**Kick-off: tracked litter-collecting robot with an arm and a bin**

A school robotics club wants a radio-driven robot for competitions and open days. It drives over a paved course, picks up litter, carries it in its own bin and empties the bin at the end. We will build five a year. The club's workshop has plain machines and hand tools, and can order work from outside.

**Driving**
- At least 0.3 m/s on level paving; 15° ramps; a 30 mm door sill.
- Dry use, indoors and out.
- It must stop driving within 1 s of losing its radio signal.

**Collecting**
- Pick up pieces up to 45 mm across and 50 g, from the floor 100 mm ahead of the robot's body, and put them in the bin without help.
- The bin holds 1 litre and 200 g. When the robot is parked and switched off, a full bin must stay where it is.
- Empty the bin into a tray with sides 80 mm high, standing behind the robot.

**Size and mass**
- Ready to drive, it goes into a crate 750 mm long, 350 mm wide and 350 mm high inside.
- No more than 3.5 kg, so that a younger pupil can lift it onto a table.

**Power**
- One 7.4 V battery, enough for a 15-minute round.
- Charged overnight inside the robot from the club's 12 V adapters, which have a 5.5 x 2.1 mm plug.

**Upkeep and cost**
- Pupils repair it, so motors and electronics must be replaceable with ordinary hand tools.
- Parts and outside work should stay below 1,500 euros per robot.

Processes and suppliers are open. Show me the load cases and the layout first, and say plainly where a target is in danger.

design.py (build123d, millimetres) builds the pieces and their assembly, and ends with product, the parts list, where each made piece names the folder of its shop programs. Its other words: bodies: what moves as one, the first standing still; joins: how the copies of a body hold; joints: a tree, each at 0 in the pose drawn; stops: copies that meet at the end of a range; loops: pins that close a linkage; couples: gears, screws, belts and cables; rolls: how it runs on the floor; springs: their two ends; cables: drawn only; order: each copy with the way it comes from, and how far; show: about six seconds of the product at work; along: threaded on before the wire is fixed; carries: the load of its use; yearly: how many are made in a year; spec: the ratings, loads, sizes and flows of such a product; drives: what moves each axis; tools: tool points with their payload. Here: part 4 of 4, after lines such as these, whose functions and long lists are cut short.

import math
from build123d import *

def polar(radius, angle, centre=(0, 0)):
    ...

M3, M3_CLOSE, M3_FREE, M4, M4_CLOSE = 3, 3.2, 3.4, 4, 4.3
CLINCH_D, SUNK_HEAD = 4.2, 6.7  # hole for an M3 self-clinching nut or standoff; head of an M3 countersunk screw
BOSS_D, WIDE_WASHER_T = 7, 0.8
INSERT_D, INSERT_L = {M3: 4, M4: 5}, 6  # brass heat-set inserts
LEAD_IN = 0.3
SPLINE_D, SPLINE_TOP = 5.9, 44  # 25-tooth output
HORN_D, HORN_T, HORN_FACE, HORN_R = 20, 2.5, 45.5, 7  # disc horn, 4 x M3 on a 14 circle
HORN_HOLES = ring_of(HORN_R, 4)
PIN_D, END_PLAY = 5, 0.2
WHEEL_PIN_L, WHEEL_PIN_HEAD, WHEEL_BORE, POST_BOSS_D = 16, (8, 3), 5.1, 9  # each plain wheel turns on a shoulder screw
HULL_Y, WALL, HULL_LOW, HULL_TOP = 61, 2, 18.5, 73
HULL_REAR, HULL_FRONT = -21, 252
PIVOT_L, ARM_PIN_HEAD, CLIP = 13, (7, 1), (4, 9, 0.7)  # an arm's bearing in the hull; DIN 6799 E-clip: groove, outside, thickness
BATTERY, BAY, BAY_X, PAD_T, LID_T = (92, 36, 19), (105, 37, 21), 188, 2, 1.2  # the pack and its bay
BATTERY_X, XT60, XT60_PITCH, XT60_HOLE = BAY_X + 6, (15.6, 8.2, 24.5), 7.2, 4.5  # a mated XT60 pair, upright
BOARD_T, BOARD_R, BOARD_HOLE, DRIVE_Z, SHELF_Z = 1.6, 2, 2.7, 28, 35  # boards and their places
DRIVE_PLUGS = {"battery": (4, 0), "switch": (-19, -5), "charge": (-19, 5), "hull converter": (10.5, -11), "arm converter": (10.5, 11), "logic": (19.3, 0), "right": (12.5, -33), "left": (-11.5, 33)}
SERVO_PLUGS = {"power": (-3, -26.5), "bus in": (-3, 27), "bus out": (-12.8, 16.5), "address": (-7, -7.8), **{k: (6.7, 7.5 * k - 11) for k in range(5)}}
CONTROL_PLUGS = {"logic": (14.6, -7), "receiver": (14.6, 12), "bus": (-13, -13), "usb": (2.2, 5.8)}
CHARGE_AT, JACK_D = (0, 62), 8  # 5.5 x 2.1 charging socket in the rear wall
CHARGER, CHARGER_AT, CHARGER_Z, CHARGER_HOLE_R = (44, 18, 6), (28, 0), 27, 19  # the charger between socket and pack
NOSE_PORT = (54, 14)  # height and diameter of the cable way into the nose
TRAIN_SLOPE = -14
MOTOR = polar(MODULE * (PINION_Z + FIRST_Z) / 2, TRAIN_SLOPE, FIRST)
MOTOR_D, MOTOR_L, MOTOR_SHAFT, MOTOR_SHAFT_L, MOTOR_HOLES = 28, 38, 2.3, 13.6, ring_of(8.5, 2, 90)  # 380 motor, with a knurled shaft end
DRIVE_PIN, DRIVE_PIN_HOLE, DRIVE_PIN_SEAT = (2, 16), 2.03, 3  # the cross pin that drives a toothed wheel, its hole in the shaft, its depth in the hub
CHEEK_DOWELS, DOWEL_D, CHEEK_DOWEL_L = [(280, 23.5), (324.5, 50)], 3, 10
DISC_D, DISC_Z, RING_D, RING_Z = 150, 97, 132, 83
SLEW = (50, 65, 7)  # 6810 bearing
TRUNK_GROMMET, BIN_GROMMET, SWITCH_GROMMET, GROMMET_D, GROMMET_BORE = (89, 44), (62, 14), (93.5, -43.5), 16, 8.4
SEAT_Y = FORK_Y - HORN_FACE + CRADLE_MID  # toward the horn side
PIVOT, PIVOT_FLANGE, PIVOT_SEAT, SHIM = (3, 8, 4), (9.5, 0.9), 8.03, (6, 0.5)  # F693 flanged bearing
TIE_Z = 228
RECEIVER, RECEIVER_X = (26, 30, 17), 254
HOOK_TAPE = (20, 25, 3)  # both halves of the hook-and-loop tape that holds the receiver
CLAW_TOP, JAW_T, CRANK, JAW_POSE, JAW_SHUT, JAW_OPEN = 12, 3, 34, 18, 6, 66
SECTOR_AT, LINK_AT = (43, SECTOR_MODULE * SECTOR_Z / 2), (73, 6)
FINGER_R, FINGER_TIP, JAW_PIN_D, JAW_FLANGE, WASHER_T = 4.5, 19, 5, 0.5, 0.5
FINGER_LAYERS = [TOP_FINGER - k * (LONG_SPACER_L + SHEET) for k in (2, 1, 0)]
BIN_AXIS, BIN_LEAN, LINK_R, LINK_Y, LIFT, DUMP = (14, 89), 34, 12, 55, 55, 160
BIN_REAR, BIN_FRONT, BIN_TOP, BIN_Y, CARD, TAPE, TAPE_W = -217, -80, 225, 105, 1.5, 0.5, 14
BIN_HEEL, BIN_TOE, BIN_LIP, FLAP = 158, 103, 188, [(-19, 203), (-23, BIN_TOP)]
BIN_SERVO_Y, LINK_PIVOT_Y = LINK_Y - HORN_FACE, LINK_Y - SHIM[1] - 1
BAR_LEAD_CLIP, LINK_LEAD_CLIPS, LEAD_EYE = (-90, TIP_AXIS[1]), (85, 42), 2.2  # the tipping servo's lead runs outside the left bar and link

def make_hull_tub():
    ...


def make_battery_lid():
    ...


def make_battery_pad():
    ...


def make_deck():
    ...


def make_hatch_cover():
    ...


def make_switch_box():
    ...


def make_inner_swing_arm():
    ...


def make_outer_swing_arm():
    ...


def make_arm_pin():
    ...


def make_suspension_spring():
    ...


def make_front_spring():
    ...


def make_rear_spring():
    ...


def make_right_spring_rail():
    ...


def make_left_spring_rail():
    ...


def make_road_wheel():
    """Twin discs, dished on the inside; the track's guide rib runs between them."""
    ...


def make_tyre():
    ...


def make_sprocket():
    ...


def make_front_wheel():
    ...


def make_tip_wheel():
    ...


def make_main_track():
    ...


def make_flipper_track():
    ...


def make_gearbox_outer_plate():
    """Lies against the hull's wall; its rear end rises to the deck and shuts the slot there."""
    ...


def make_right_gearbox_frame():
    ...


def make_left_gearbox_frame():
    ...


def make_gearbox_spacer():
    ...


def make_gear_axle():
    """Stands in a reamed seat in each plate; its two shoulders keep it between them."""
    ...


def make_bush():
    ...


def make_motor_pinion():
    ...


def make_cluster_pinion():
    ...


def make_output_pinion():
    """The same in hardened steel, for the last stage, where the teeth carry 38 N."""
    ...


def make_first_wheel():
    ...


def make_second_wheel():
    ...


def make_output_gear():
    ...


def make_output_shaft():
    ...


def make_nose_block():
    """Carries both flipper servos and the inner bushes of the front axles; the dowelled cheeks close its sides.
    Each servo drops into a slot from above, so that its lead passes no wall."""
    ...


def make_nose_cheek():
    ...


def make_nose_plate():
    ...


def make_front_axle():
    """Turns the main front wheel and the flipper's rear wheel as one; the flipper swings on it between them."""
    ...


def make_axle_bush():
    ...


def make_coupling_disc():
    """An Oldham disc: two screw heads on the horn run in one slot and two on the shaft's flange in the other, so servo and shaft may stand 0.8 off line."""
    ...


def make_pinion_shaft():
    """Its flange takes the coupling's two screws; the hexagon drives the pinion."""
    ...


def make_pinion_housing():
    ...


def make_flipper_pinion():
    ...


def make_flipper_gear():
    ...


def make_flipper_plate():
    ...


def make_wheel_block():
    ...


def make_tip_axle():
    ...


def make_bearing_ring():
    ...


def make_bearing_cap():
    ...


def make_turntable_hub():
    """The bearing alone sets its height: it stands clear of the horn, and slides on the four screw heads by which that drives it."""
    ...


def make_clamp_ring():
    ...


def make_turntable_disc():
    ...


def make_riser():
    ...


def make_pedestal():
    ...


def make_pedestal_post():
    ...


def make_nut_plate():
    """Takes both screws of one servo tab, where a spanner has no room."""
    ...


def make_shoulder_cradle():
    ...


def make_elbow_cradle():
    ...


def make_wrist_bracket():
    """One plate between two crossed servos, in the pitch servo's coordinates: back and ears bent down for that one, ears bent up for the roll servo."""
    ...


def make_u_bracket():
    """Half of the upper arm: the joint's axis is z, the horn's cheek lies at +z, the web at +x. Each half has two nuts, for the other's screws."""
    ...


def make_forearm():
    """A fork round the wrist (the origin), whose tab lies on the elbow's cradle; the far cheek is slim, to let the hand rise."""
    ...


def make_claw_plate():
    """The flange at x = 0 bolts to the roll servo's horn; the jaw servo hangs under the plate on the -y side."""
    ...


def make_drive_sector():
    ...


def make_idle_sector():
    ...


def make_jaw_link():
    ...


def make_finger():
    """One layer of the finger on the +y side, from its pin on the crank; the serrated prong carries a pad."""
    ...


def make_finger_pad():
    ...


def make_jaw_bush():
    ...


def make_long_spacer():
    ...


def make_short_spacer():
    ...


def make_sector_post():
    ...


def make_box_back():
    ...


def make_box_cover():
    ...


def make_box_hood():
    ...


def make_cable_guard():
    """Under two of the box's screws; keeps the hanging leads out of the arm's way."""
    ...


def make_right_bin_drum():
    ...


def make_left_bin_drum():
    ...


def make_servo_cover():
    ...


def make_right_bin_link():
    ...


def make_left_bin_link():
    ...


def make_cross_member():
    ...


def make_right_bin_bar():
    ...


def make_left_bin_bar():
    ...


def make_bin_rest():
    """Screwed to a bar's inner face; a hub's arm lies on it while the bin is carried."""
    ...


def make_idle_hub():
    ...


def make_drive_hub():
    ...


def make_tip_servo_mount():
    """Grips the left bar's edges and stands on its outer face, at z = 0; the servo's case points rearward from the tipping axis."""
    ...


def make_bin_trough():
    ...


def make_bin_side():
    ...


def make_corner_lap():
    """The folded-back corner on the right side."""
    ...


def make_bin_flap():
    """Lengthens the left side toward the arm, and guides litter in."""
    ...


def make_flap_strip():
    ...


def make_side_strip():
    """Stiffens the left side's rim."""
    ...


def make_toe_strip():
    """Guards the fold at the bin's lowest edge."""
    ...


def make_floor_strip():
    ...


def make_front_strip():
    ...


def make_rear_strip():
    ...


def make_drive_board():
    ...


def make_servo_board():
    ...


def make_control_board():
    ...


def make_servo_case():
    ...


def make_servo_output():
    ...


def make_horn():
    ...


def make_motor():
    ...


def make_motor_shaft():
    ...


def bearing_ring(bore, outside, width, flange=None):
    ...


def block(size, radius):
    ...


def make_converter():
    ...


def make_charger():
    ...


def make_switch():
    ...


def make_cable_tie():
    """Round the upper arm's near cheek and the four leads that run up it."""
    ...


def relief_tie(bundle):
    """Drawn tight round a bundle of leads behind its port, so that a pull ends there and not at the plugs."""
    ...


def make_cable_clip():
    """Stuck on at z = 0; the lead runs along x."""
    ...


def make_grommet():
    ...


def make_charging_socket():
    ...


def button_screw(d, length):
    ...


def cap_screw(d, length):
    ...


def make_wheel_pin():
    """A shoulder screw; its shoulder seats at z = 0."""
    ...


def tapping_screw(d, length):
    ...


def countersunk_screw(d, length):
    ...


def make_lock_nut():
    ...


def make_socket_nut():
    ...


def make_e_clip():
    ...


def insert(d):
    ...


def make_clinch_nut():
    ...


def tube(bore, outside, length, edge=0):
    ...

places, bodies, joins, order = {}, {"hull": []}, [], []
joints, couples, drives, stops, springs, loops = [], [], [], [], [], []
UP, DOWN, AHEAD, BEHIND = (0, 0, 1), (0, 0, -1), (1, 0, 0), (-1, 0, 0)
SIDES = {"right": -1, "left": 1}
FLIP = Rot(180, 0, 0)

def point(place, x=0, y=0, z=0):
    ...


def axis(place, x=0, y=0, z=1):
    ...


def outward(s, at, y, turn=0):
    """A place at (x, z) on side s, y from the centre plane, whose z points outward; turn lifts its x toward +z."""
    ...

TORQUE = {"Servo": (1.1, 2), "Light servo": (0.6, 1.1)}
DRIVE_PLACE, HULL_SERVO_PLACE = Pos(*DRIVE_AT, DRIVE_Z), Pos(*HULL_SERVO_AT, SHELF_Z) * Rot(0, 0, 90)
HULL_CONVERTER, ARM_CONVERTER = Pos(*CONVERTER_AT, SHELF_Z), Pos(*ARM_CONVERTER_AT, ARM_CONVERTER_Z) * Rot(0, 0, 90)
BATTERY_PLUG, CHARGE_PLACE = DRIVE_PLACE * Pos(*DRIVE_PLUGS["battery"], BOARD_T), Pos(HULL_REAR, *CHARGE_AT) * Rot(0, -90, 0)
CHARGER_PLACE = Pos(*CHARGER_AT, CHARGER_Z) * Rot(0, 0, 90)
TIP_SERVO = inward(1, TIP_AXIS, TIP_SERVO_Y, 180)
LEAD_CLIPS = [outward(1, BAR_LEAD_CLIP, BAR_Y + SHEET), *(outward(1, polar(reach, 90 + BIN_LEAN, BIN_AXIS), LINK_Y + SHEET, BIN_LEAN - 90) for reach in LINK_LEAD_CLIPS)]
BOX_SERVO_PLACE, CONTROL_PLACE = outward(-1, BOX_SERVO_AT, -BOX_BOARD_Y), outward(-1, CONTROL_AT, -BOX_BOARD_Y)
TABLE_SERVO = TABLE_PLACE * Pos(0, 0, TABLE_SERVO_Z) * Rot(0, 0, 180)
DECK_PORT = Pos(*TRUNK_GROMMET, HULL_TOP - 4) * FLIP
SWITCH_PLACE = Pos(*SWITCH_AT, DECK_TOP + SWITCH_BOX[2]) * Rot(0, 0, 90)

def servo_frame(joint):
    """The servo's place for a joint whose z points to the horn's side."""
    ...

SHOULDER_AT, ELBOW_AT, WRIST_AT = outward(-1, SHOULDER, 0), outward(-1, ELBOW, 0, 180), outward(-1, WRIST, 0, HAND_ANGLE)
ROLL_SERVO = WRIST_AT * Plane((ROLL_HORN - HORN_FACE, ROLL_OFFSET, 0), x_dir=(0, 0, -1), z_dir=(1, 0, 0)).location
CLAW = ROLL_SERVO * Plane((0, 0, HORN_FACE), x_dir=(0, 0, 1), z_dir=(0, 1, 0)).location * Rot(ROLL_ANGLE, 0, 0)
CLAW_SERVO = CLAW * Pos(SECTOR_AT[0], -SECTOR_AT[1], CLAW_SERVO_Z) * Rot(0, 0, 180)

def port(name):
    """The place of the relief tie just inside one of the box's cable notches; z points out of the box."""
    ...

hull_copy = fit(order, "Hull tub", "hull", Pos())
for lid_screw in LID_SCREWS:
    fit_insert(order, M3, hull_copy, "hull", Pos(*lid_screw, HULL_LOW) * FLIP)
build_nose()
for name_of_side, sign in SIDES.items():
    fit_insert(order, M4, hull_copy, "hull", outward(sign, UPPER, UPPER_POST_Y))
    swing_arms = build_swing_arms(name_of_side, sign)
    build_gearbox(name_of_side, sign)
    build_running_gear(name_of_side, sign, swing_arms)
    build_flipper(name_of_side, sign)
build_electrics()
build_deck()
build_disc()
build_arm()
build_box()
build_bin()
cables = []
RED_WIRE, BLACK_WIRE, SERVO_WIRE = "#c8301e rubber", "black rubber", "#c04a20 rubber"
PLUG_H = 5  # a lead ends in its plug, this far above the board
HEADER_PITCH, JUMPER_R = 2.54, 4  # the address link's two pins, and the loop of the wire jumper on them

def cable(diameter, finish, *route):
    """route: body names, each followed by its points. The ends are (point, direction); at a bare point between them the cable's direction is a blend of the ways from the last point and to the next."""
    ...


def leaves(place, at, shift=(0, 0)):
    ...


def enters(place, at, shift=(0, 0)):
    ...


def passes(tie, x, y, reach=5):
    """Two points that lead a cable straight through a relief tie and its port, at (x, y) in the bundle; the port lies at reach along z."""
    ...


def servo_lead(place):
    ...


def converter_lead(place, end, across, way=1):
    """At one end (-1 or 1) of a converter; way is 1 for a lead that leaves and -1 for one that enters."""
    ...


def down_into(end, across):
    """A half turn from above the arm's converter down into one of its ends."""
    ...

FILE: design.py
def wire_hull():
    for s, colour in ((1, RED_WIRE), (-1, BLACK_WIRE)):
        cable(3.5, colour, "hull", ((BATTERY_X - BATTERY[0] / 2, 2.5 * s, 29), BEHIND), ((136, 2.5 * s, 41), UP), ((137, 2.5 * s, 54), UP), ((122 - 2 * s, 2.5 * s, 68 + s), BEHIND),
              (point(BATTERY_PLUG, -s * XT60_PITCH / 2, 0, XT60[2]), DOWN))
        cable(1.5, RED_WIRE, "hull", (point(SWITCH_PLACE, 3.5 * s, -2, -15), AHEAD), (87, -27 + 3 * s, 88), (93 + s, -35 + s, 87), ((SWITCH_GROMMET[0] - 1.5, SWITCH_GROMMET[1] + s, HULL_TOP + 4), DOWN),
              (104, -46 + s, 63), (155, -47, 57 + s), (168, -33, 57 + s), (152, -22, 59 + s), (120, -29, 64 + s), (94, -25, 63 + s), (85, -12, 54 + s), enters(DRIVE_PLACE, DRIVE_PLUGS["switch"], (0, s)))
        cable(1.5, colour, "hull", (point(CHARGE_PLACE, 0, 2 * s, -13), AHEAD), (12, 1.5 * s - 2, 58), (27, 1.5 * s - 7, 54), (point(CHARGER_PLACE, 1.5 * s - 11, -3, CHARGER[2]), DOWN))
        cable(1.5, colour, "hull", (point(CHARGER_PLACE, 1.5 * s + 11, -3, CHARGER[2]), UP), (32, 1.5 * s + 6, 52), (42, s, 60), (68, 1.5 * s - 1, 61), (82, 3 + s, 54), enters(DRIVE_PLACE, DRIVE_PLUGS["charge"], (0, 1.25 * s)))
        cable(2.4, colour, "hull", leaves(DRIVE_PLACE, DRIVE_PLUGS["hull converter"], (-2.5 * s, 0)), (118 - 2.5 * s, -18 - s, 53), (132, -28 - 1.5 * s, 48), converter_lead(HULL_CONVERTER, -1, 7 - 1.5 * s, -1))
        cable(2.4, colour, "hull", leaves(DRIVE_PLACE, DRIVE_PLUGS["arm converter"], (-2.5 * s, 0)), (112 - 2.5 * s, 18, 55), (96, 27 - 1.5 * s, 63), (55, 24 - 1.5 * s, 63), (23, 15 - 1.5 * s, 62), *down_into(1, 1.5 * s))
        cable(2.4, colour, "hull", converter_lead(HULL_CONVERTER, 1, 7 - 1.5 * s), (216 + 1.5 * s, -24, 46), (220 + 1.5 * s, 2.5 * s, 53), (213 + s, 28 + 2.5 * s, 57), enters(HULL_SERVO_PLACE, SERVO_PLUGS["power"], (2.5 * s, 0)))
        for side, t in SIDES.items():
            x, z = polar(10 * s, TRAIN_SLOPE, MOTOR)
            over = [(76, -25 + s, 59 - s), (100, -33 + 2 * s, 55)] if t < 0 else [(66 + 7 * s, 16, 58.5 - s), (84, 30 + 3 * s - 1, 53 - s)]
            cable(1.8, colour, "hull", ((x, 3.7 * t, z), UP), (x + 1, 3.7 * t, 53 - 2 * s), *over, enters(DRIVE_PLACE, DRIVE_PLUGS[side], (0, 2.5 * s)))
    servos = places["Servo case"]
    plug = lambda k: [point(HULL_SERVO_PLACE, *SERVO_PLUGS[k], 20), enters(HULL_SERVO_PLACE, SERVO_PLUGS[k])]
    cable(1.5, SERVO_WIRE, "hull", servo_lead(TABLE_SERVO), (209, -6, 55), (222, -36, 60), (238, -30, 58), (236, 15, 58), (226, 46, 57), (197, 50, 59), *plug(0))
    for k, s in enumerate(SIDES.values()):
        cable(1.5, SERVO_WIRE, "hull", servo_lead(servos[k]), ((HULL_FRONT, 3 * s, NOSE_PORT[0]), BEHIND), (238, 12 + 3 * s, 63), (215, 38 + 2 * s, 63), (190 - 4 * s, 44 + s, 61 + s), *plug(k + 1))
    cable(1.5, SERVO_WIRE, "hull", servo_lead(outward(1, BIN_AXIS, BIN_SERVO_Y)), (-2, 8, 91), ((5, 2.5, 94), AHEAD), (35, 0, 94), (52, -7, 92), (61, -26, 92), (62, -44, 94), (68, -55, 87), (80, -56, 80), (91, -56, 86),
          (96, -50, 87), ((SWITCH_GROMMET[0] + 2, SWITCH_GROMMET[1], HULL_TOP + 3), DOWN), (108, -41, 67), (190, -42, 67), (212, -15, 67), (205, 22, 67), (176, 40, 65), *plug(3))
    on_bar, high, low = ((point(clip, z=LEAD_EYE), axis(clip, 1, 0, 0)) for clip in LEAD_CLIPS)
    cable(1.5, SERVO_WIRE, "bin lift", servo_lead(TIP_SERVO), (-135, 146, 172), (-115, 123, 172), on_bar, (-55, 115, 174), (-31, 114, 174), (-28, 98, 173), (-38, 72, 173), high, low,
          "hull", (14, 63, 117), (42, 60, 112), (64, 46, 97), (68, 24, 90), ((*BIN_GROMMET, HULL_TOP + 4), DOWN), (56, 6, 67), (35, -14, 66), (14, -2, 66), (22, 20, 67), (60, 34, 68), (100, 34, 67), (140, 42, 64), *plug(4))
    # Trunk from the box to the hull, hanging loose so that the turntable can turn
    cable(4, BLACK_WIRE, "turntable", leaves(CONTROL_PLACE, CONTROL_PLUGS["logic"]), (155, -62, 223), (145, -63, 210), *passes(port("logic"), 0, 0), (101, -56, 217), (86, -61, 220), (74, -71, 195),
          (75, -63, 148), (79, -28, 124), "hull", (83, 8, 116), (87, 26, 97), *passes(DECK_PORT, -1.9, 0, -7), (93, 50, 56), (110, 54, 52), (135, 54, 61), (165, 52, 69), (180, 35, 69.5), (163, 19, 66), (135, 14, 60), (124, 6, 50), enters(DRIVE_PLACE, DRIVE_PLUGS["logic"]))
    for s, colour in ((1, RED_WIRE), (-1, BLACK_WIRE)):
        cable(2.4, colour, "turntable", leaves(BOX_SERVO_PLACE, SERVO_PLUGS["power"], (2.5 * s, 0)), (146 + 2.5 * s, -63, 136), (144 + 1.5 * s, -66, 176), *passes(port("trunk"), *polar(1.45, 180 - 60 * s)), (107, -63, 196 + 2 * s), (88 - 2 * s, -83, 183),
              (83 - 2 * s, -82, 147), (89 - 2 * s, -40, 124), "hull", (92 - 1.5 * s, 5, 118), (92, 26 + 2 * s, 99), *passes(DECK_PORT, 1.2, -2.4 * s, -7), (90, 35 - s, 57 + 2 * s), (82, 10, 66 + 1.3 * s), (70, -28, 66 + 1.3 * s),
              (48, -37, 66 + 1.3 * s), (34, -22, 64 + 1.3 * s), (23 + s, -9 - 1.5 * s, 62.5), *down_into(-1, -1.5 * s))
    cable(2.5, BLACK_WIRE, "turntable", leaves(BOX_SERVO_PLACE, SERVO_PLUGS["bus out"]), (142, -58, 173), *passes(port("trunk"), 1.45, 0), (103, -56, 205), (89, -59, 208), (78, -66, 187),
          (80, -56, 148), (85, -22, 130), "hull", (92, 12, 121), (95, 28, 98), *passes(DECK_PORT, 2.75, 0, -7), (104, 40, 58), (135, 26, 55), (184, 15, 55), (196, 26, 55), (184, 37, 56), (162, 37, 55), enters(HULL_SERVO_PLACE, SERVO_PLUGS["bus in"]))


def wire_arm():
    cable(2, BLACK_WIRE, "turntable", leaves(CONTROL_PLACE, CONTROL_PLUGS["bus"]), (134, -56, 219), (138, -52, 196), (146, -56, 181), enters(BOX_SERVO_PLACE, SERVO_PLUGS["bus in"]))
    # The receiver's lead turns with the box; it hangs above the trunk, and no lead of the trunk passes through its loop
    cable(4, BLACK_WIRE, "turntable", leaves(CONTROL_PLACE, CONTROL_PLUGS["receiver"]), (151, -62, 255), (138, -60, 265), *passes(port("loop"), 0, 0), (98, -48, 261), (79, -36, 232),
          (73, -24, 190), (78, -13, 153), (101, -12, 128), (132, -14, 113), (205, -22, 116), (241, -30, 135), ((RECEIVER_X - 5, -SEAT_Y - RECEIVER[1] / 2, 146), (0, 1, 0)))
    link = BOX_SERVO_PLACE * Pos(*SERVO_PLUGS["address"], BOARD_T + PLUG_H + 2 * JUMPER_R)
    cable(1, RED_WIRE, "turntable", leaves(BOX_SERVO_PLACE, SERVO_PLUGS["address"], (-HEADER_PITCH / 2, 0)), (point(link, -JUMPER_R), axis(link)), (point(link, z=JUMPER_R), axis(link, 1, 0, 0)),
          (point(link, JUMPER_R), axis(link, z=-1)), enters(BOX_SERVO_PLACE, SERVO_PLUGS["address"], (HEADER_PITCH / 2, 0)))
    plug = lambda k: enters(BOX_SERVO_PLACE, SERVO_PLUGS[k])
    into_box = lambda angle: passes(port("arm") * FLIP, *polar(2.5, angle), -5)
    cable(3, BLACK_WIRE, "turntable", servo_lead(servo_frame(SHOULDER_AT)), (211, 12, 166), (206, -8, 150), (198, -30, 160), (186, -48, 183), *into_box(-36), (146, -62, 176), (149, -63, 149), plug(0))
    cable(2, BLACK_WIRE, "forearm", servo_lead(servo_frame(ELBOW_AT)), (252, 13, 255), (249, 4, 241), (261, -25, 242), "upper arm", (246, -40, 250), ((238, -32, TIE_Z), DOWN),
          "turntable", (234, -38, 198), (223, -52, 174), (204, -68, 167), (187, -68, 180), *into_box(-108), (149, -63, 177), (150, -60, 153), plug(1))
    cable(3, BLACK_WIRE, "wrist", servo_lead(servo_frame(WRIST_AT)), (280, 13, 291), "forearm", (262, -10, 302), (239, -36, 290), "upper arm", (226, -39, 256), ((227, -33, TIE_Z), DOWN),
          "turntable", (221, -43, 188), (211, -60, 163), (191, -68, 168), (183, -63, 180), *into_box(180), (152, -65, 180), (152, -64, 161), plug(2))
    cable(3, BLACK_WIRE, "wrist", servo_lead(ROLL_SERVO), (311, -28, 285), "forearm", (283, -44, 288), (249, -46, 288), "upper arm", (231, -42, 260), ((231, -36, TIE_Z), DOWN),
          "turntable", (227, -43, 190), (215, -55, 163), (194, -64, 162), (183, -58, 177), *into_box(36), (152, -60, 176), (153, -58, 165), plug(3))
    cable(2.5, BLACK_WIRE, "claw", servo_lead(CLAW_SERVO), point(CLAW, 64, -22, -23), point(CLAW, 55, -33, -32), point(CLAW, 30, -35, -19), point(CLAW, 10, -36, 5), "wrist", (320, -42, 272), "forearm", (285, -46, 283), (250, -49, 284),
          "upper arm", (234, -46, 260), ((234, -39, TIE_Z), DOWN), "turntable", (231, -46, 189), (216, -60, 162), (192, -68, 156), (183, -62, 175), *into_box(108), (158, -60, 181), (155, -58, 171), plug(4))


wire_hull()
wire_arm()


def copies(piece, shape):
    return [place * shape for place in places[piece]]


if __name__ == "__main__":
    assembly = Compound(children=[
        *copies("Hull tub", make_hull_tub()),  # Hull tub
        *copies("Battery lid", make_battery_lid()),  # Battery lid
        *copies("Battery pad", make_battery_pad()),  # Battery pad
        *copies("Deck", make_deck()),  # Deck
        *copies("Hatch cover", make_hatch_cover()),  # Hatch cover
        *copies("Switch box", make_switch_box()),  # Switch box
        *copies("Inner swing arm", make_inner_swing_arm()),  # Inner swing arm
        *copies("Outer swing arm", make_outer_swing_arm()),  # Outer swing arm
        *copies("Arm pin", make_arm_pin()),  # Arm pin
        *copies("Suspension spring", make_suspension_spring()),  # Suspension spring
        *copies("Front spring", make_front_spring()),  # Front spring
        *copies("Rear spring", make_rear_spring()),  # Rear spring
        *copies("Right spring rail", make_right_spring_rail()),  # Right spring rail
        *copies("Left spring rail", make_left_spring_rail()),  # Left spring rail
        *copies("Road wheel", make_road_wheel()),  # Road wheel
        *copies("Tyre", make_tyre()),  # Tyre
        *copies("Sprocket", make_sprocket()),  # Sprocket
        *copies("Front wheel", make_front_wheel()),  # Front wheel
        *copies("Tip wheel", make_tip_wheel()),  # Tip wheel
        *copies("Gearbox outer plate", make_gearbox_outer_plate()),  # Gearbox outer plate
        *copies("Right gearbox frame", make_right_gearbox_frame()),  # Right gearbox frame
        *copies("Left gearbox frame", make_left_gearbox_frame()),  # Left gearbox frame
        *copies("Gearbox spacer", make_gearbox_spacer()),  # Gearbox spacer
        *copies("Gear axle", make_gear_axle()),  # Gear axle
        *copies("Bush", make_bush()),  # Bush
        *copies("Motor pinion", make_motor_pinion()),  # Motor pinion
        *copies("Cluster pinion", make_cluster_pinion()),  # Cluster pinion
        *copies("Output pinion", make_output_pinion()),  # Output pinion
        *copies("First wheel", make_first_wheel()),  # First wheel
        *copies("Second wheel", make_second_wheel()),  # Second wheel
        *copies("Output gear", make_output_gear()),  # Output gear
        *copies("Output shaft", make_output_shaft()),  # Output shaft
        *copies("Nose block", make_nose_block()),  # Nose block
        *copies("Nose cheek", make_nose_cheek()),  # Nose cheek
        *copies("Nose plate", make_nose_plate()),  # Nose plate
        *copies("Front axle", make_front_axle()),  # Front axle
        *copies("Axle bush", make_axle_bush()),  # Axle bush
        *copies("Coupling disc", make_coupling_disc()),  # Coupling disc
        *copies("Pinion shaft", make_pinion_shaft()),  # Pinion shaft
        *copies("Pinion housing", make_pinion_housing()),  # Pinion housing
        *copies("Flipper pinion", make_flipper_pinion()),  # Flipper pinion
        *copies("Flipper gear", make_flipper_gear()),  # Flipper gear
        *copies("Flipper plate", make_flipper_plate()),  # Flipper plate
        *copies("Wheel block", make_wheel_block()),  # Wheel block
        *copies("Tip axle", make_tip_axle()),  # Tip axle
        *copies("Bearing ring", make_bearing_ring()),  # Bearing ring
        *copies("Bearing cap", make_bearing_cap()),  # Bearing cap
        *copies("Turntable hub", make_turntable_hub()),  # Turntable hub
        *copies("Clamp ring", make_clamp_ring()),  # Clamp ring
        *copies("Turntable disc", make_turntable_disc()),  # Turntable disc
        *copies("Riser", make_riser()),  # Riser
        *copies("Pedestal", make_pedestal()),  # Pedestal
        *copies("Pedestal post", make_pedestal_post()),  # Pedestal post
        *copies("Nut plate", make_nut_plate()),  # Nut plate
        *copies("Shoulder cradle", make_shoulder_cradle()),  # Shoulder cradle
        *copies("Elbow cradle", make_elbow_cradle()),  # Elbow cradle
        *copies("Wrist bracket", make_wrist_bracket()),  # Wrist bracket
        *copies("U-bracket", make_u_bracket()),  # U-bracket
        *copies("Forearm", make_forearm()),  # Forearm
        *copies("Claw plate", make_claw_plate()),  # Claw plate
        *copies("Drive sector", make_drive_sector()),  # Drive sector
        *copies("Idle sector", make_idle_sector()),  # Idle sector
        *copies("Jaw link", make_jaw_link()),  # Jaw link
        *copies("Finger", make_finger()),  # Finger
        *copies("Finger pad", make_finger_pad()),  # Finger pad
        *copies("Jaw bush", make_jaw_bush()),  # Jaw bush
        *copies("Long spacer", make_long_spacer()),  # Long spacer
        *copies("Short spacer", make_short_spacer()),  # Short spacer
        *copies("Sector post", make_sector_post()),  # Sector post
        *copies("Box back", make_box_back()),  # Box back
        *copies("Box cover", make_box_cover()),  # Box cover
        *copies("Box hood", make_box_hood()),  # Box hood
        *copies("Cable guard", make_cable_guard()),  # Cable guard
        *copies("Right bin drum", make_right_bin_drum()),  # Right bin drum
        *copies("Left bin drum", make_left_bin_drum()),  # Left bin drum
        *copies("Servo cover", make_servo_cover()),  # Servo cover
        *copies("Right bin link", make_right_bin_link()),  # Right bin link
        *copies("Left bin link", make_left_bin_link()),  # Left bin link
        *copies("Cross member", make_cross_member()),  # Cross member
        *copies("Right bin bar", make_right_bin_bar()),  # Right bin bar
        *copies("Left bin bar", make_left_bin_bar()),  # Left bin bar
        *copies("Bin rest", make_bin_rest()),  # Bin rest
        *copies("Idle hub", make_idle_hub()),  # Idle hub
        *copies("Drive hub", make_drive_hub()),  # Drive hub
        *copies("Tip servo mount", make_tip_servo_mount()),  # Tip servo mount
        *copies("Bin trough", make_bin_trough()),  # Bin trough
        *copies("Bin side", make_bin_side()),  # Bin side
        *copies("Bin flap", make_bin_flap()),  # Bin flap
        *copies("Corner lap", make_corner_lap()),  # Corner lap
        *copies("Flap strip", make_flap_strip()),  # Flap strip
        *copies("Side strip", make_side_strip()),  # Side strip
        *copies("Toe strip", make_toe_strip()),  # Toe strip
        *copies("Floor strip", make_floor_strip()),  # Floor strip
        *copies("Front strip", make_front_strip()),  # Front strip
        *copies("Rear strip", make_rear_strip()),  # Rear strip
        *copies("Drive board", make_drive_board()),  # Drive board
        *copies("Servo board", make_servo_board()),  # Servo board
        *copies("Control board", make_control_board()),  # Control board
        *copies("Main track", make_main_track()),  # Main track
        *copies("Flipper track", make_flipper_track()),  # Flipper track
        *copies("Servo case", make_servo_case()),  # Servo case
        *copies("Servo output", make_servo_output()),  # Servo output
        *copies("Light servo case", make_servo_case()),  # Light servo case
        *copies("Light servo output", make_servo_output()),  # Light servo output
        *copies("Servo horn", make_horn()),  # Servo horn
        *copies("Motor", make_motor()),  # Motor
        *copies("Motor shaft", make_motor_shaft()),  # Motor shaft
        *copies("Slew outer ring", bearing_ring(SLEW[1] - 5, SLEW[1], SLEW[2])),  # Slew outer ring
        *copies("Slew inner ring", bearing_ring(SLEW[0], SLEW[1] - 5.1, SLEW[2])),  # Slew inner ring
        *copies("Pivot outer ring", bearing_ring(6.5, PIVOT[1], PIVOT[2], PIVOT_FLANGE)),  # Pivot outer ring
        *copies("Pivot inner ring", bearing_ring(PIVOT[0], 6.4, PIVOT[2])),  # Pivot inner ring
        *copies("Pivot shim", tube(3.1, *SHIM)),  # Pivot shim
        *copies("Battery", block(BATTERY, 3)),  # Battery
        *copies("Battery plug", block(XT60, 1)),  # Battery plug
        *copies("Servo converter", make_converter()),  # Servo converter
        *copies("Radio receiver", block(RECEIVER, 1)),  # Radio receiver
        *copies("Receiver tape", block(HOOK_TAPE, 0.5)),  # Receiver tape
        *copies("Main switch", make_switch()),  # Main switch
        *copies("Charging socket", make_charging_socket()),  # Charging socket
        *copies("Socket nut", make_socket_nut()),  # Socket nut
        *copies("Charger", make_charger()),  # Charger
        *copies("Grommet", make_grommet()),  # Grommet
        *copies("Cable tie", make_cable_tie()),  # Cable tie
        *copies("Cable clip", make_cable_clip()),  # Cable clip
        *copies("Relief tie 4", relief_tie(4)),  # Relief tie 4
        *copies("Relief tie 5.5", relief_tie(5.5)),  # Relief tie 5.5
        *copies("Relief tie 8", relief_tie(8)),  # Relief tie 8
        *copies("Drive pin", tube(0, *DRIVE_PIN, 0.2)),  # Drive pin
        *copies("Cheek dowel", tube(0, DOWEL_D, CHEEK_DOWEL_L, LEAD_IN)),  # Cheek dowel
        *copies("Wheel pin", make_wheel_pin()),  # Wheel pin
        *copies("E-clip", make_e_clip()),  # E-clip
        *copies("Insert M3", insert(M3)),  # Insert M3
        *copies("Insert M4", insert(M4)),  # Insert M4
        *copies("Standoff", tube(M3, CLINCH_D, RING_Z - HULL_TOP)),  # Standoff
        *copies("Screw M2.5x5", button_screw(2.5, 5)),  # Screw M2.5x5
        *copies("Screw M3x6", button_screw(3, 6)),  # Screw M3x6
        *copies("Screw M3x8", button_screw(3, 8)),  # Screw M3x8
        *copies("Screw M3x10", button_screw(3, 10)),  # Screw M3x10
        *copies("Screw M3x12", button_screw(3, 12)),  # Screw M3x12
        *copies("Screw M3x16", button_screw(3, 16)),  # Screw M3x16
        *copies("Screw M3x25", button_screw(3, 25)),  # Screw M3x25
        *copies("Screw M3x35", button_screw(3, 35)),  # Screw M3x35
        *copies("Screw M3x45", cap_screw(3, 45)),  # Screw M3x45
        *copies("Screw M4x10", button_screw(4, 10)),  # Screw M4x10
        *copies("Coupling screw", cap_screw(3, 5)),  # Coupling screw
        *copies("Countersunk screw", countersunk_screw(3, 8)),  # Countersunk screw
        *copies("Tapping screw 2.2", tapping_screw(2.2, 6.5)),  # Tapping screw 2.2
        *copies("Tapping screw 2.9", tapping_screw(2.9, 9.5)),  # Tapping screw 2.9
        *copies("Tapping screw 3.5", tapping_screw(3.5, 9.5)),  # Tapping screw 3.5
        *copies("Clinch nut", make_clinch_nut()),  # Clinch nut
        *copies("Lock nut", make_lock_nut()),  # Lock nut
        *copies("Washer", tube(3.2, 7, WASHER_T)),  # Washer
        *copies("Wide washer", tube(3.2, 9, WIDE_WASHER_T)),  # Wide washer
    ])

NYLON, SHEET_AL, BAR_AL, SHEET_STEEL = "PA12", "aluminium 5052-H32", "aluminium 6061-T6", "steel DC01"
FREE_STEEL, SHAFT_STEEL, GEAR_STEEL, BRASS, BRONZE = "free-cutting steel 11SMnPb30", "steel C45", "alloy steel 42CrMo4", "brass C360", "phosphor bronze"
HULL_GREY, WHEEL_GREY, BLACK_PLASTIC, WHITE_PLASTIC = "#363b47 plastic", "#c6ccd2 plastic", "#1b1c1e plastic", "#f6f6f4 plastic"
BLACK, BRIGHT, BLACK_STEEL, ZINC, WHITE_PAINT = "#202224 anodised aluminium", "aluminium", "blackened steel", "zinc steel", "#f6f6f4 paint"
DECK_GREY, LINK_GREY, BAR_GREY, CLAW_GREY = "#7d827e paint", "#a0a4a8 paint", "#76828e paint", "#70746f anodised aluminium"
TAN, TAPE_TAN = "#e6c0a0 card", "#eed0b0 card"

MADE = {
    "Hull tub": (NYLON, HULL_GREY),
    "Battery lid": (SHEET_AL, BRIGHT),
    "Battery pad": ("foam", "black rubber"),
    "Deck": (SHEET_AL, DECK_GREY),
    "Hatch cover": (SHEET_AL, DECK_GREY),
    "Switch box": (NYLON, BLACK_PLASTIC),
    "Inner swing arm": (NYLON, HULL_GREY),
    "Outer swing arm": (NYLON, HULL_GREY),
    "Arm pin": (FREE_STEEL, BLACK_STEEL),
    "Suspension spring": ("stainless steel 304", "stainless steel"),
    "Front spring": ("stainless steel 304", "stainless steel"),
    "Rear spring": ("stainless steel 304", "stainless steel"),
    "Right spring rail": (NYLON, HULL_GREY),
    "Left spring rail": (NYLON, HULL_GREY),
    "Road wheel": (NYLON, "#9fb4c6 plastic"),
    "Tyre": ("rubber", "black rubber"),
    "Sprocket": (NYLON, WHEEL_GREY),
    "Front wheel": (NYLON, WHEEL_GREY),
    "Tip wheel": (NYLON, WHEEL_GREY),
    "Gearbox outer plate": (SHEET_STEEL, ZINC),
    "Right gearbox frame": (SHEET_STEEL, ZINC),
    "Left gearbox frame": (SHEET_STEEL, ZINC),
    "Gearbox spacer": (BRASS, "brass"),
    "Gear axle": (GEAR_STEEL, BLACK_STEEL),
    "Bush": (BRONZE, "bronze"),
    "Motor pinion": (BRASS, "brass"),
    "Cluster pinion": (BRASS, "brass"),
    "Output pinion": (GEAR_STEEL, BLACK_STEEL),
    "First wheel": ("acetal (POM)", "#efe6c8 plastic"),
    "Second wheel": ("acetal (POM)", "#efe6c8 plastic"),
    "Output gear": (GEAR_STEEL, BLACK_STEEL),
    "Output shaft": (SHAFT_STEEL, BLACK_STEEL),
    "Nose block": (NYLON, HULL_GREY),
    "Nose cheek": (SHEET_AL, "#b4bfc4 paint"),
    "Nose plate": (SHEET_AL, WHITE_PAINT),
    "Front axle": (SHAFT_STEEL, BLACK_STEEL),
    "Axle bush": (BRONZE, "bronze"),
    "Coupling disc": (SHEET_AL, BLACK),
    "Pinion shaft": (SHAFT_STEEL, BLACK_STEEL),
    "Pinion housing": (BRASS, "brass"),
    "Flipper pinion": (BRASS, "brass"),
    "Flipper gear": ("aluminium 7075-T6", BRIGHT),
    "Flipper plate": (SHEET_AL, "#858a8b paint"),
    "Wheel block": (NYLON, HULL_GREY),
    "Tip axle": (SHAFT_STEEL, BLACK_STEEL),
    "Bearing ring": (SHEET_AL, BLACK),
    "Bearing cap": (BAR_AL, BLACK),
    "Turntable hub": (BAR_AL, BLACK),
    "Clamp ring": (SHEET_AL, BLACK),
    "Turntable disc": (SHEET_AL, BLACK),
    "Riser": (NYLON, BLACK_PLASTIC),
    "Pedestal": (SHEET_AL, BLACK),
    "Pedestal post": (BAR_AL, BLACK),
    "Nut plate": (SHEET_AL, BLACK),
    "Shoulder cradle": (SHEET_AL, BLACK),
    "Elbow cradle": (SHEET_AL, BLACK),
    "Wrist bracket": ("structural steel S355", "#202224 paint"),
    "U-bracket": (SHEET_AL, BLACK),
    "Forearm": (SHEET_AL, BLACK),
    "Claw plate": (SHEET_AL, BRIGHT),
    "Drive sector": (SHEET_AL, BRIGHT),
    "Idle sector": (SHEET_AL, BRIGHT),
    "Jaw link": (SHEET_AL, CLAW_GREY),
    "Finger": (SHEET_AL, CLAW_GREY),
    "Finger pad": ("foam", "#565a54 rubber"),
    "Jaw bush": (BRASS, "brass"),
    "Long spacer": (BAR_AL, BRIGHT),
    "Short spacer": (BAR_AL, BRIGHT),
    "Sector post": (BAR_AL, BRIGHT),
    "Box back": (NYLON, WHITE_PLASTIC),
    "Box cover": (NYLON, WHITE_PLASTIC),
    "Box hood": (NYLON, WHITE_PLASTIC),
    "Cable guard": (SHEET_AL, CLAW_GREY),
    "Right bin drum": (NYLON, "#b3b8b4 plastic"),
    "Left bin drum": (NYLON, "#b3b8b4 plastic"),
    "Servo cover": (SHEET_AL, WHITE_PAINT),
    "Right bin link": (SHEET_AL, LINK_GREY),
    "Left bin link": (SHEET_AL, LINK_GREY),
    "Cross member": (SHEET_AL, "#55585a paint"),
    "Right bin bar": (SHEET_AL, BAR_GREY),
    "Left bin bar": (SHEET_AL, BAR_GREY),
    "Bin rest": (SHEET_AL, BRIGHT),
    "Idle hub": (SHEET_AL, BRIGHT),
    "Drive hub": (SHEET_AL, BRIGHT),
    "Tip servo mount": (NYLON, "#b3b8b4 plastic"),
    "Bin trough": ("card", TAN),
    "Bin side": ("card", TAN),
    "Bin flap": ("card", TAN),
    "Corner lap": ("card", TAPE_TAN),
    "Flap strip": ("card", TAPE_TAN),
    "Side strip": ("card", TAPE_TAN),
    "Toe strip": ("card", TAPE_TAN),
    "Floor strip": ("card", TAPE_TAN),
    "Front strip": ("card", TAPE_TAN),
    "Rear strip": ("card", TAPE_TAN),
    "Drive board": ("FR4", "green plastic"),
    "Servo board": ("FR4", "green plastic"),
    "Control board": ("FR4", "green plastic"),
}
tapped = lambda d, pitch, points, top, depth: [{"male": False, "d": d, "pitch": pitch, "from": [x, y, top], "to": [x, y, top - depth]} for x, y in points]
SERVO = {kind: f"standard metal-gear servo 40.5 x 20 x 38, 6 V, {peak} N m stall, 270 deg" for kind, (_, peak) in TORQUE.items()}
MOTOR_380 = "brushed DC motor 380, 7.2 V 25 W, 13000 rpm, knurled shaft 2.3"
BOUGHT = {
    "Main track": {"bought": "rubber track 30 wide, 115 cleats at 6.64", "material": "rubber", "finish": "#353430 rubber", "grams": 85},
    "Flipper track": {"bought": "rubber track 30 wide, 52 cleats at 6.64", "material": "rubber", "finish": "#353430 rubber", "grams": 38},
    **{f"{kind} case": {"bought": name, "finish": "#17191f plastic", "grams": 54} for kind, name in SERVO.items()},
    **{f"{kind} output": {"bought": name, "finish": "brass", "grams": 1.4, "threads": tapped(3, 0.5, [(0, 0)], SPLINE_TOP, 6)} for kind, name in SERVO.items()},
    "Servo horn": {"bought": "aluminium disc horn 20 mm, 25-tooth spline", "finish": "aluminium", "grams": 2, "threads": tapped(3, 0.5, HORN_HOLES, HORN_FACE, HORN_T)},
    "Motor": {"bought": MOTOR_380, "finish": "zinc steel", "grams": 70, "threads": tapped(2.5, 0.45, MOTOR_HOLES, 0, 5)},
    "Motor shaft": {"bought": MOTOR_380, "finish": "steel", "grams": 0.6},
    "Slew outer ring": {"bought": "ball bearing 6810-2RS 50 x 65 x 7", "finish": "steel", "grams": 24},
    "Slew inner ring": {"bought": "ball bearing 6810-2RS 50 x 65 x 7", "finish": "steel", "grams": 28},
    "Pivot outer ring": {"bought": "flanged ball bearing F693ZZ 3 x 8 x 4", "finish": "steel", "grams": 0.5},
    "Pivot inner ring": {"bought": "flanged ball bearing F693ZZ 3 x 8 x 4", "finish": "steel", "grams": 0.4},
    "Pivot shim": {"bought": "shim washer DIN 988 3 x 6 x 0.5", "material": "stainless steel 304", "finish": "steel"},
    "Battery": {"bought": "lithium-polymer battery pack 7.4 V 3000 mAh 40 A, two cells, with balancing protection board and thermistor", "finish": "#2458a8 plastic", "grams": 145},
    "Battery plug": {"bought": "XT60 plug and board socket, mated, 30 A steady, 60 A peak", "finish": "#e8c020 plastic", "grams": 7},
    "Charging socket": {"bought": "JACK 5.5x2.1"},
    "Socket nut": {"bought": f"ISO4035 M{JACK_D}x1"},
    "Charger": {"bought": "two-cell lithium charger module, 9 to 15 V in, 8.4 V 1 A out, with input diode and resettable fuse", "finish": "#2458a8 plastic", "grams": 6},
    "Servo converter": {"bought": "step-down converter module 7.4 V to 6 V 15 A", "finish": "aluminium", "grams": 35},
    "Radio receiver": {"bought": "gamepad radio receiver 2.4 GHz, 5 V, serial", "finish": "#1b1c1e plastic", "grams": 10},
    "Receiver tape": {"bought": "self-adhesive hook-and-loop tape 20 wide, 3 thick when closed", "finish": "black rubber", "grams": 1},
    "Main switch": {"bought": "rocker switch 21 x 15, 12 V 20 A", "finish": "black plastic", "grams": 4},
    "Grommet": {"bought": "slit rubber membrane grommet for a 16 mm hole", "material": "rubber", "finish": "black rubber"},
    **{name: {"bought": "nylon cable tie 2.5 x 100", "material": "PA6", "finish": "#1b1c1e plastic"} for name in places if " tie" in name},
    "Cable clip": {"bought": "self-adhesive nylon cable clip 10 x 10", "material": "PA6", "finish": "#1b1c1e plastic"},
    "Drive pin": {"bought": f"hardened dowel pin ISO 8734 {DRIVE_PIN[0]} x {DRIVE_PIN[1]}", "material": "bearing steel 100Cr6", "finish": "steel"},
    "Cheek dowel": {"bought": f"ISO2338 {DOWEL_D}x{CHEEK_DOWEL_L}"},

    "Wheel pin": {"bought": f"hardened shoulder screw {PIN_D} x {WHEEL_PIN_L}, M4", "material": GEAR_STEEL, "finish": BLACK_STEEL,
                  "threads": [{"male": True, "d": M4, "pitch": 0.7, "from": [0, 0, 0], "to": [0, 0, 0.5 - INSERT_L]}]},
    "E-clip": {"bought": f"DIN6799 {CLIP[0]}"},
    **{f"Insert M{d}": {"bought": f"INSERT M{d}x{INSERT_L}"} for d in INSERT_D},
    "Standoff": {"bought": f"STANDOFF M3x{RING_Z - HULL_TOP}"},
    # Every machine screw without a lock nut goes in with medium-strength threadlocker.
    **{name: {"bought": "ISO7380 " + name.split()[1], "finish": ZINC} for name in places if name.startswith("Screw")},
    "Screw M3x45": {"bought": "ISO4762 M3x45", "finish": ZINC},
    "Coupling screw": {"bought": "ISO4762 M3x5", "finish": ZINC},
    "Tapping screw 2.2": {"bought": "TAPPING 2.2x6.5"},
    "Tapping screw 2.9": {"bought": "TAPPING 2.9x9.5"},
    "Tapping screw 3.5": {"bought": "TAPPING 3.5x9.5"},
    "Countersunk screw": {"bought": "ISO10642 M3x8", "finish": ZINC},
    "Clinch nut": {"bought": "CLINCH M3"},
    "Lock nut": {"bought": "ISO10511 M3"},
    "Washer": {"bought": "ISO7089 M3"},
    "Wide washer": {"bought": "wide washer ISO 7093 3.2 x 9 x 0.8", "material": "stainless steel 304", "finish": "steel"},
}
pieces = {name: {"folder": name.lower().replace(" ", "_").replace("-", "_"), "material": material, "finish": finish} for name, (material, finish) in MADE.items()} | BOUGHT
pieces["Suspension spring"]["flexible"] = pieces["Front spring"]["flexible"] = pieces["Rear spring"]["flexible"] = True

product = {
    "name": "Tracked litter-collecting robot with arm and bin",
    "yearly": 5,
    "pieces": pieces,
    "bodies": bodies,
    "joins": joins,
    "joints": joints,
    "stops": stops,
    "loops": loops,
    "couples": couples,
    "springs": springs,
    "drives": drives,
    "tools": [{"on": "Finger-2", "at": point(CLAW, LINK_AT[0] + CRANK + FINGER_TIP / 2, 0, FINGER_LAYERS[1]), "payload_kg": 0.05},
              {"on": "Bin trough-1", "at": [BIN_FRONT - 45, 0, BIN_HEEL - 15], "payload_kg": 0.2}],
    "rolls": {"along": [1, 0, 0], "wheels": [["right track", "Sprocket-1"], ["left track", "Sprocket-3"]], "driven_by": "right track"},
    "cables": cables,
    "order": order,
    "carries": [{"on": ["Bin trough-1"], "newtons": 2}],
    "show": [
        {"move": {"right track": 300, "jaws": 46, "wrist roll": 30, "right flipper": 45, "left flipper": 45}, "seconds": 1},
        {"move": {"shoulder": 72, "elbow": 35, "wrist pitch": 30}, "seconds": 1},
        {"move": {"jaws": 0}, "seconds": 0.4},
        {"move": {"shoulder": 0, "elbow": 15, "wrist pitch": 50}, "seconds": 0.9},
        {"move": {"turntable": -180, "right flipper": 0, "left flipper": 0}, "seconds": 1.3},
        {"move": {"shoulder": 48, "elbow": 62, "wrist pitch": 22, "wrist roll": 10}, "seconds": 0.6},
        {"move": {"jaws": 46}, "seconds": 0.3},
        {"move": {"shoulder": 0, "elbow": 15, "wrist pitch": 50, "jaws": 0}, "seconds": 0.5},
        {"move": {"turntable": 0, "wrist roll": 0, "bin lift": -25, "bin": 25}, "seconds": 0.9},
        {"move": {"bin": DUMP}, "seconds": 0.9},
        {"move": {"right track": 480, "bin lift": 0, "bin": 0, "elbow": 0, "wrist pitch": 0}, "seconds": 0.9},
    ],
    "spec": {"grams": 3500, "size": [650, 275, None], "volts": 7.4},
}
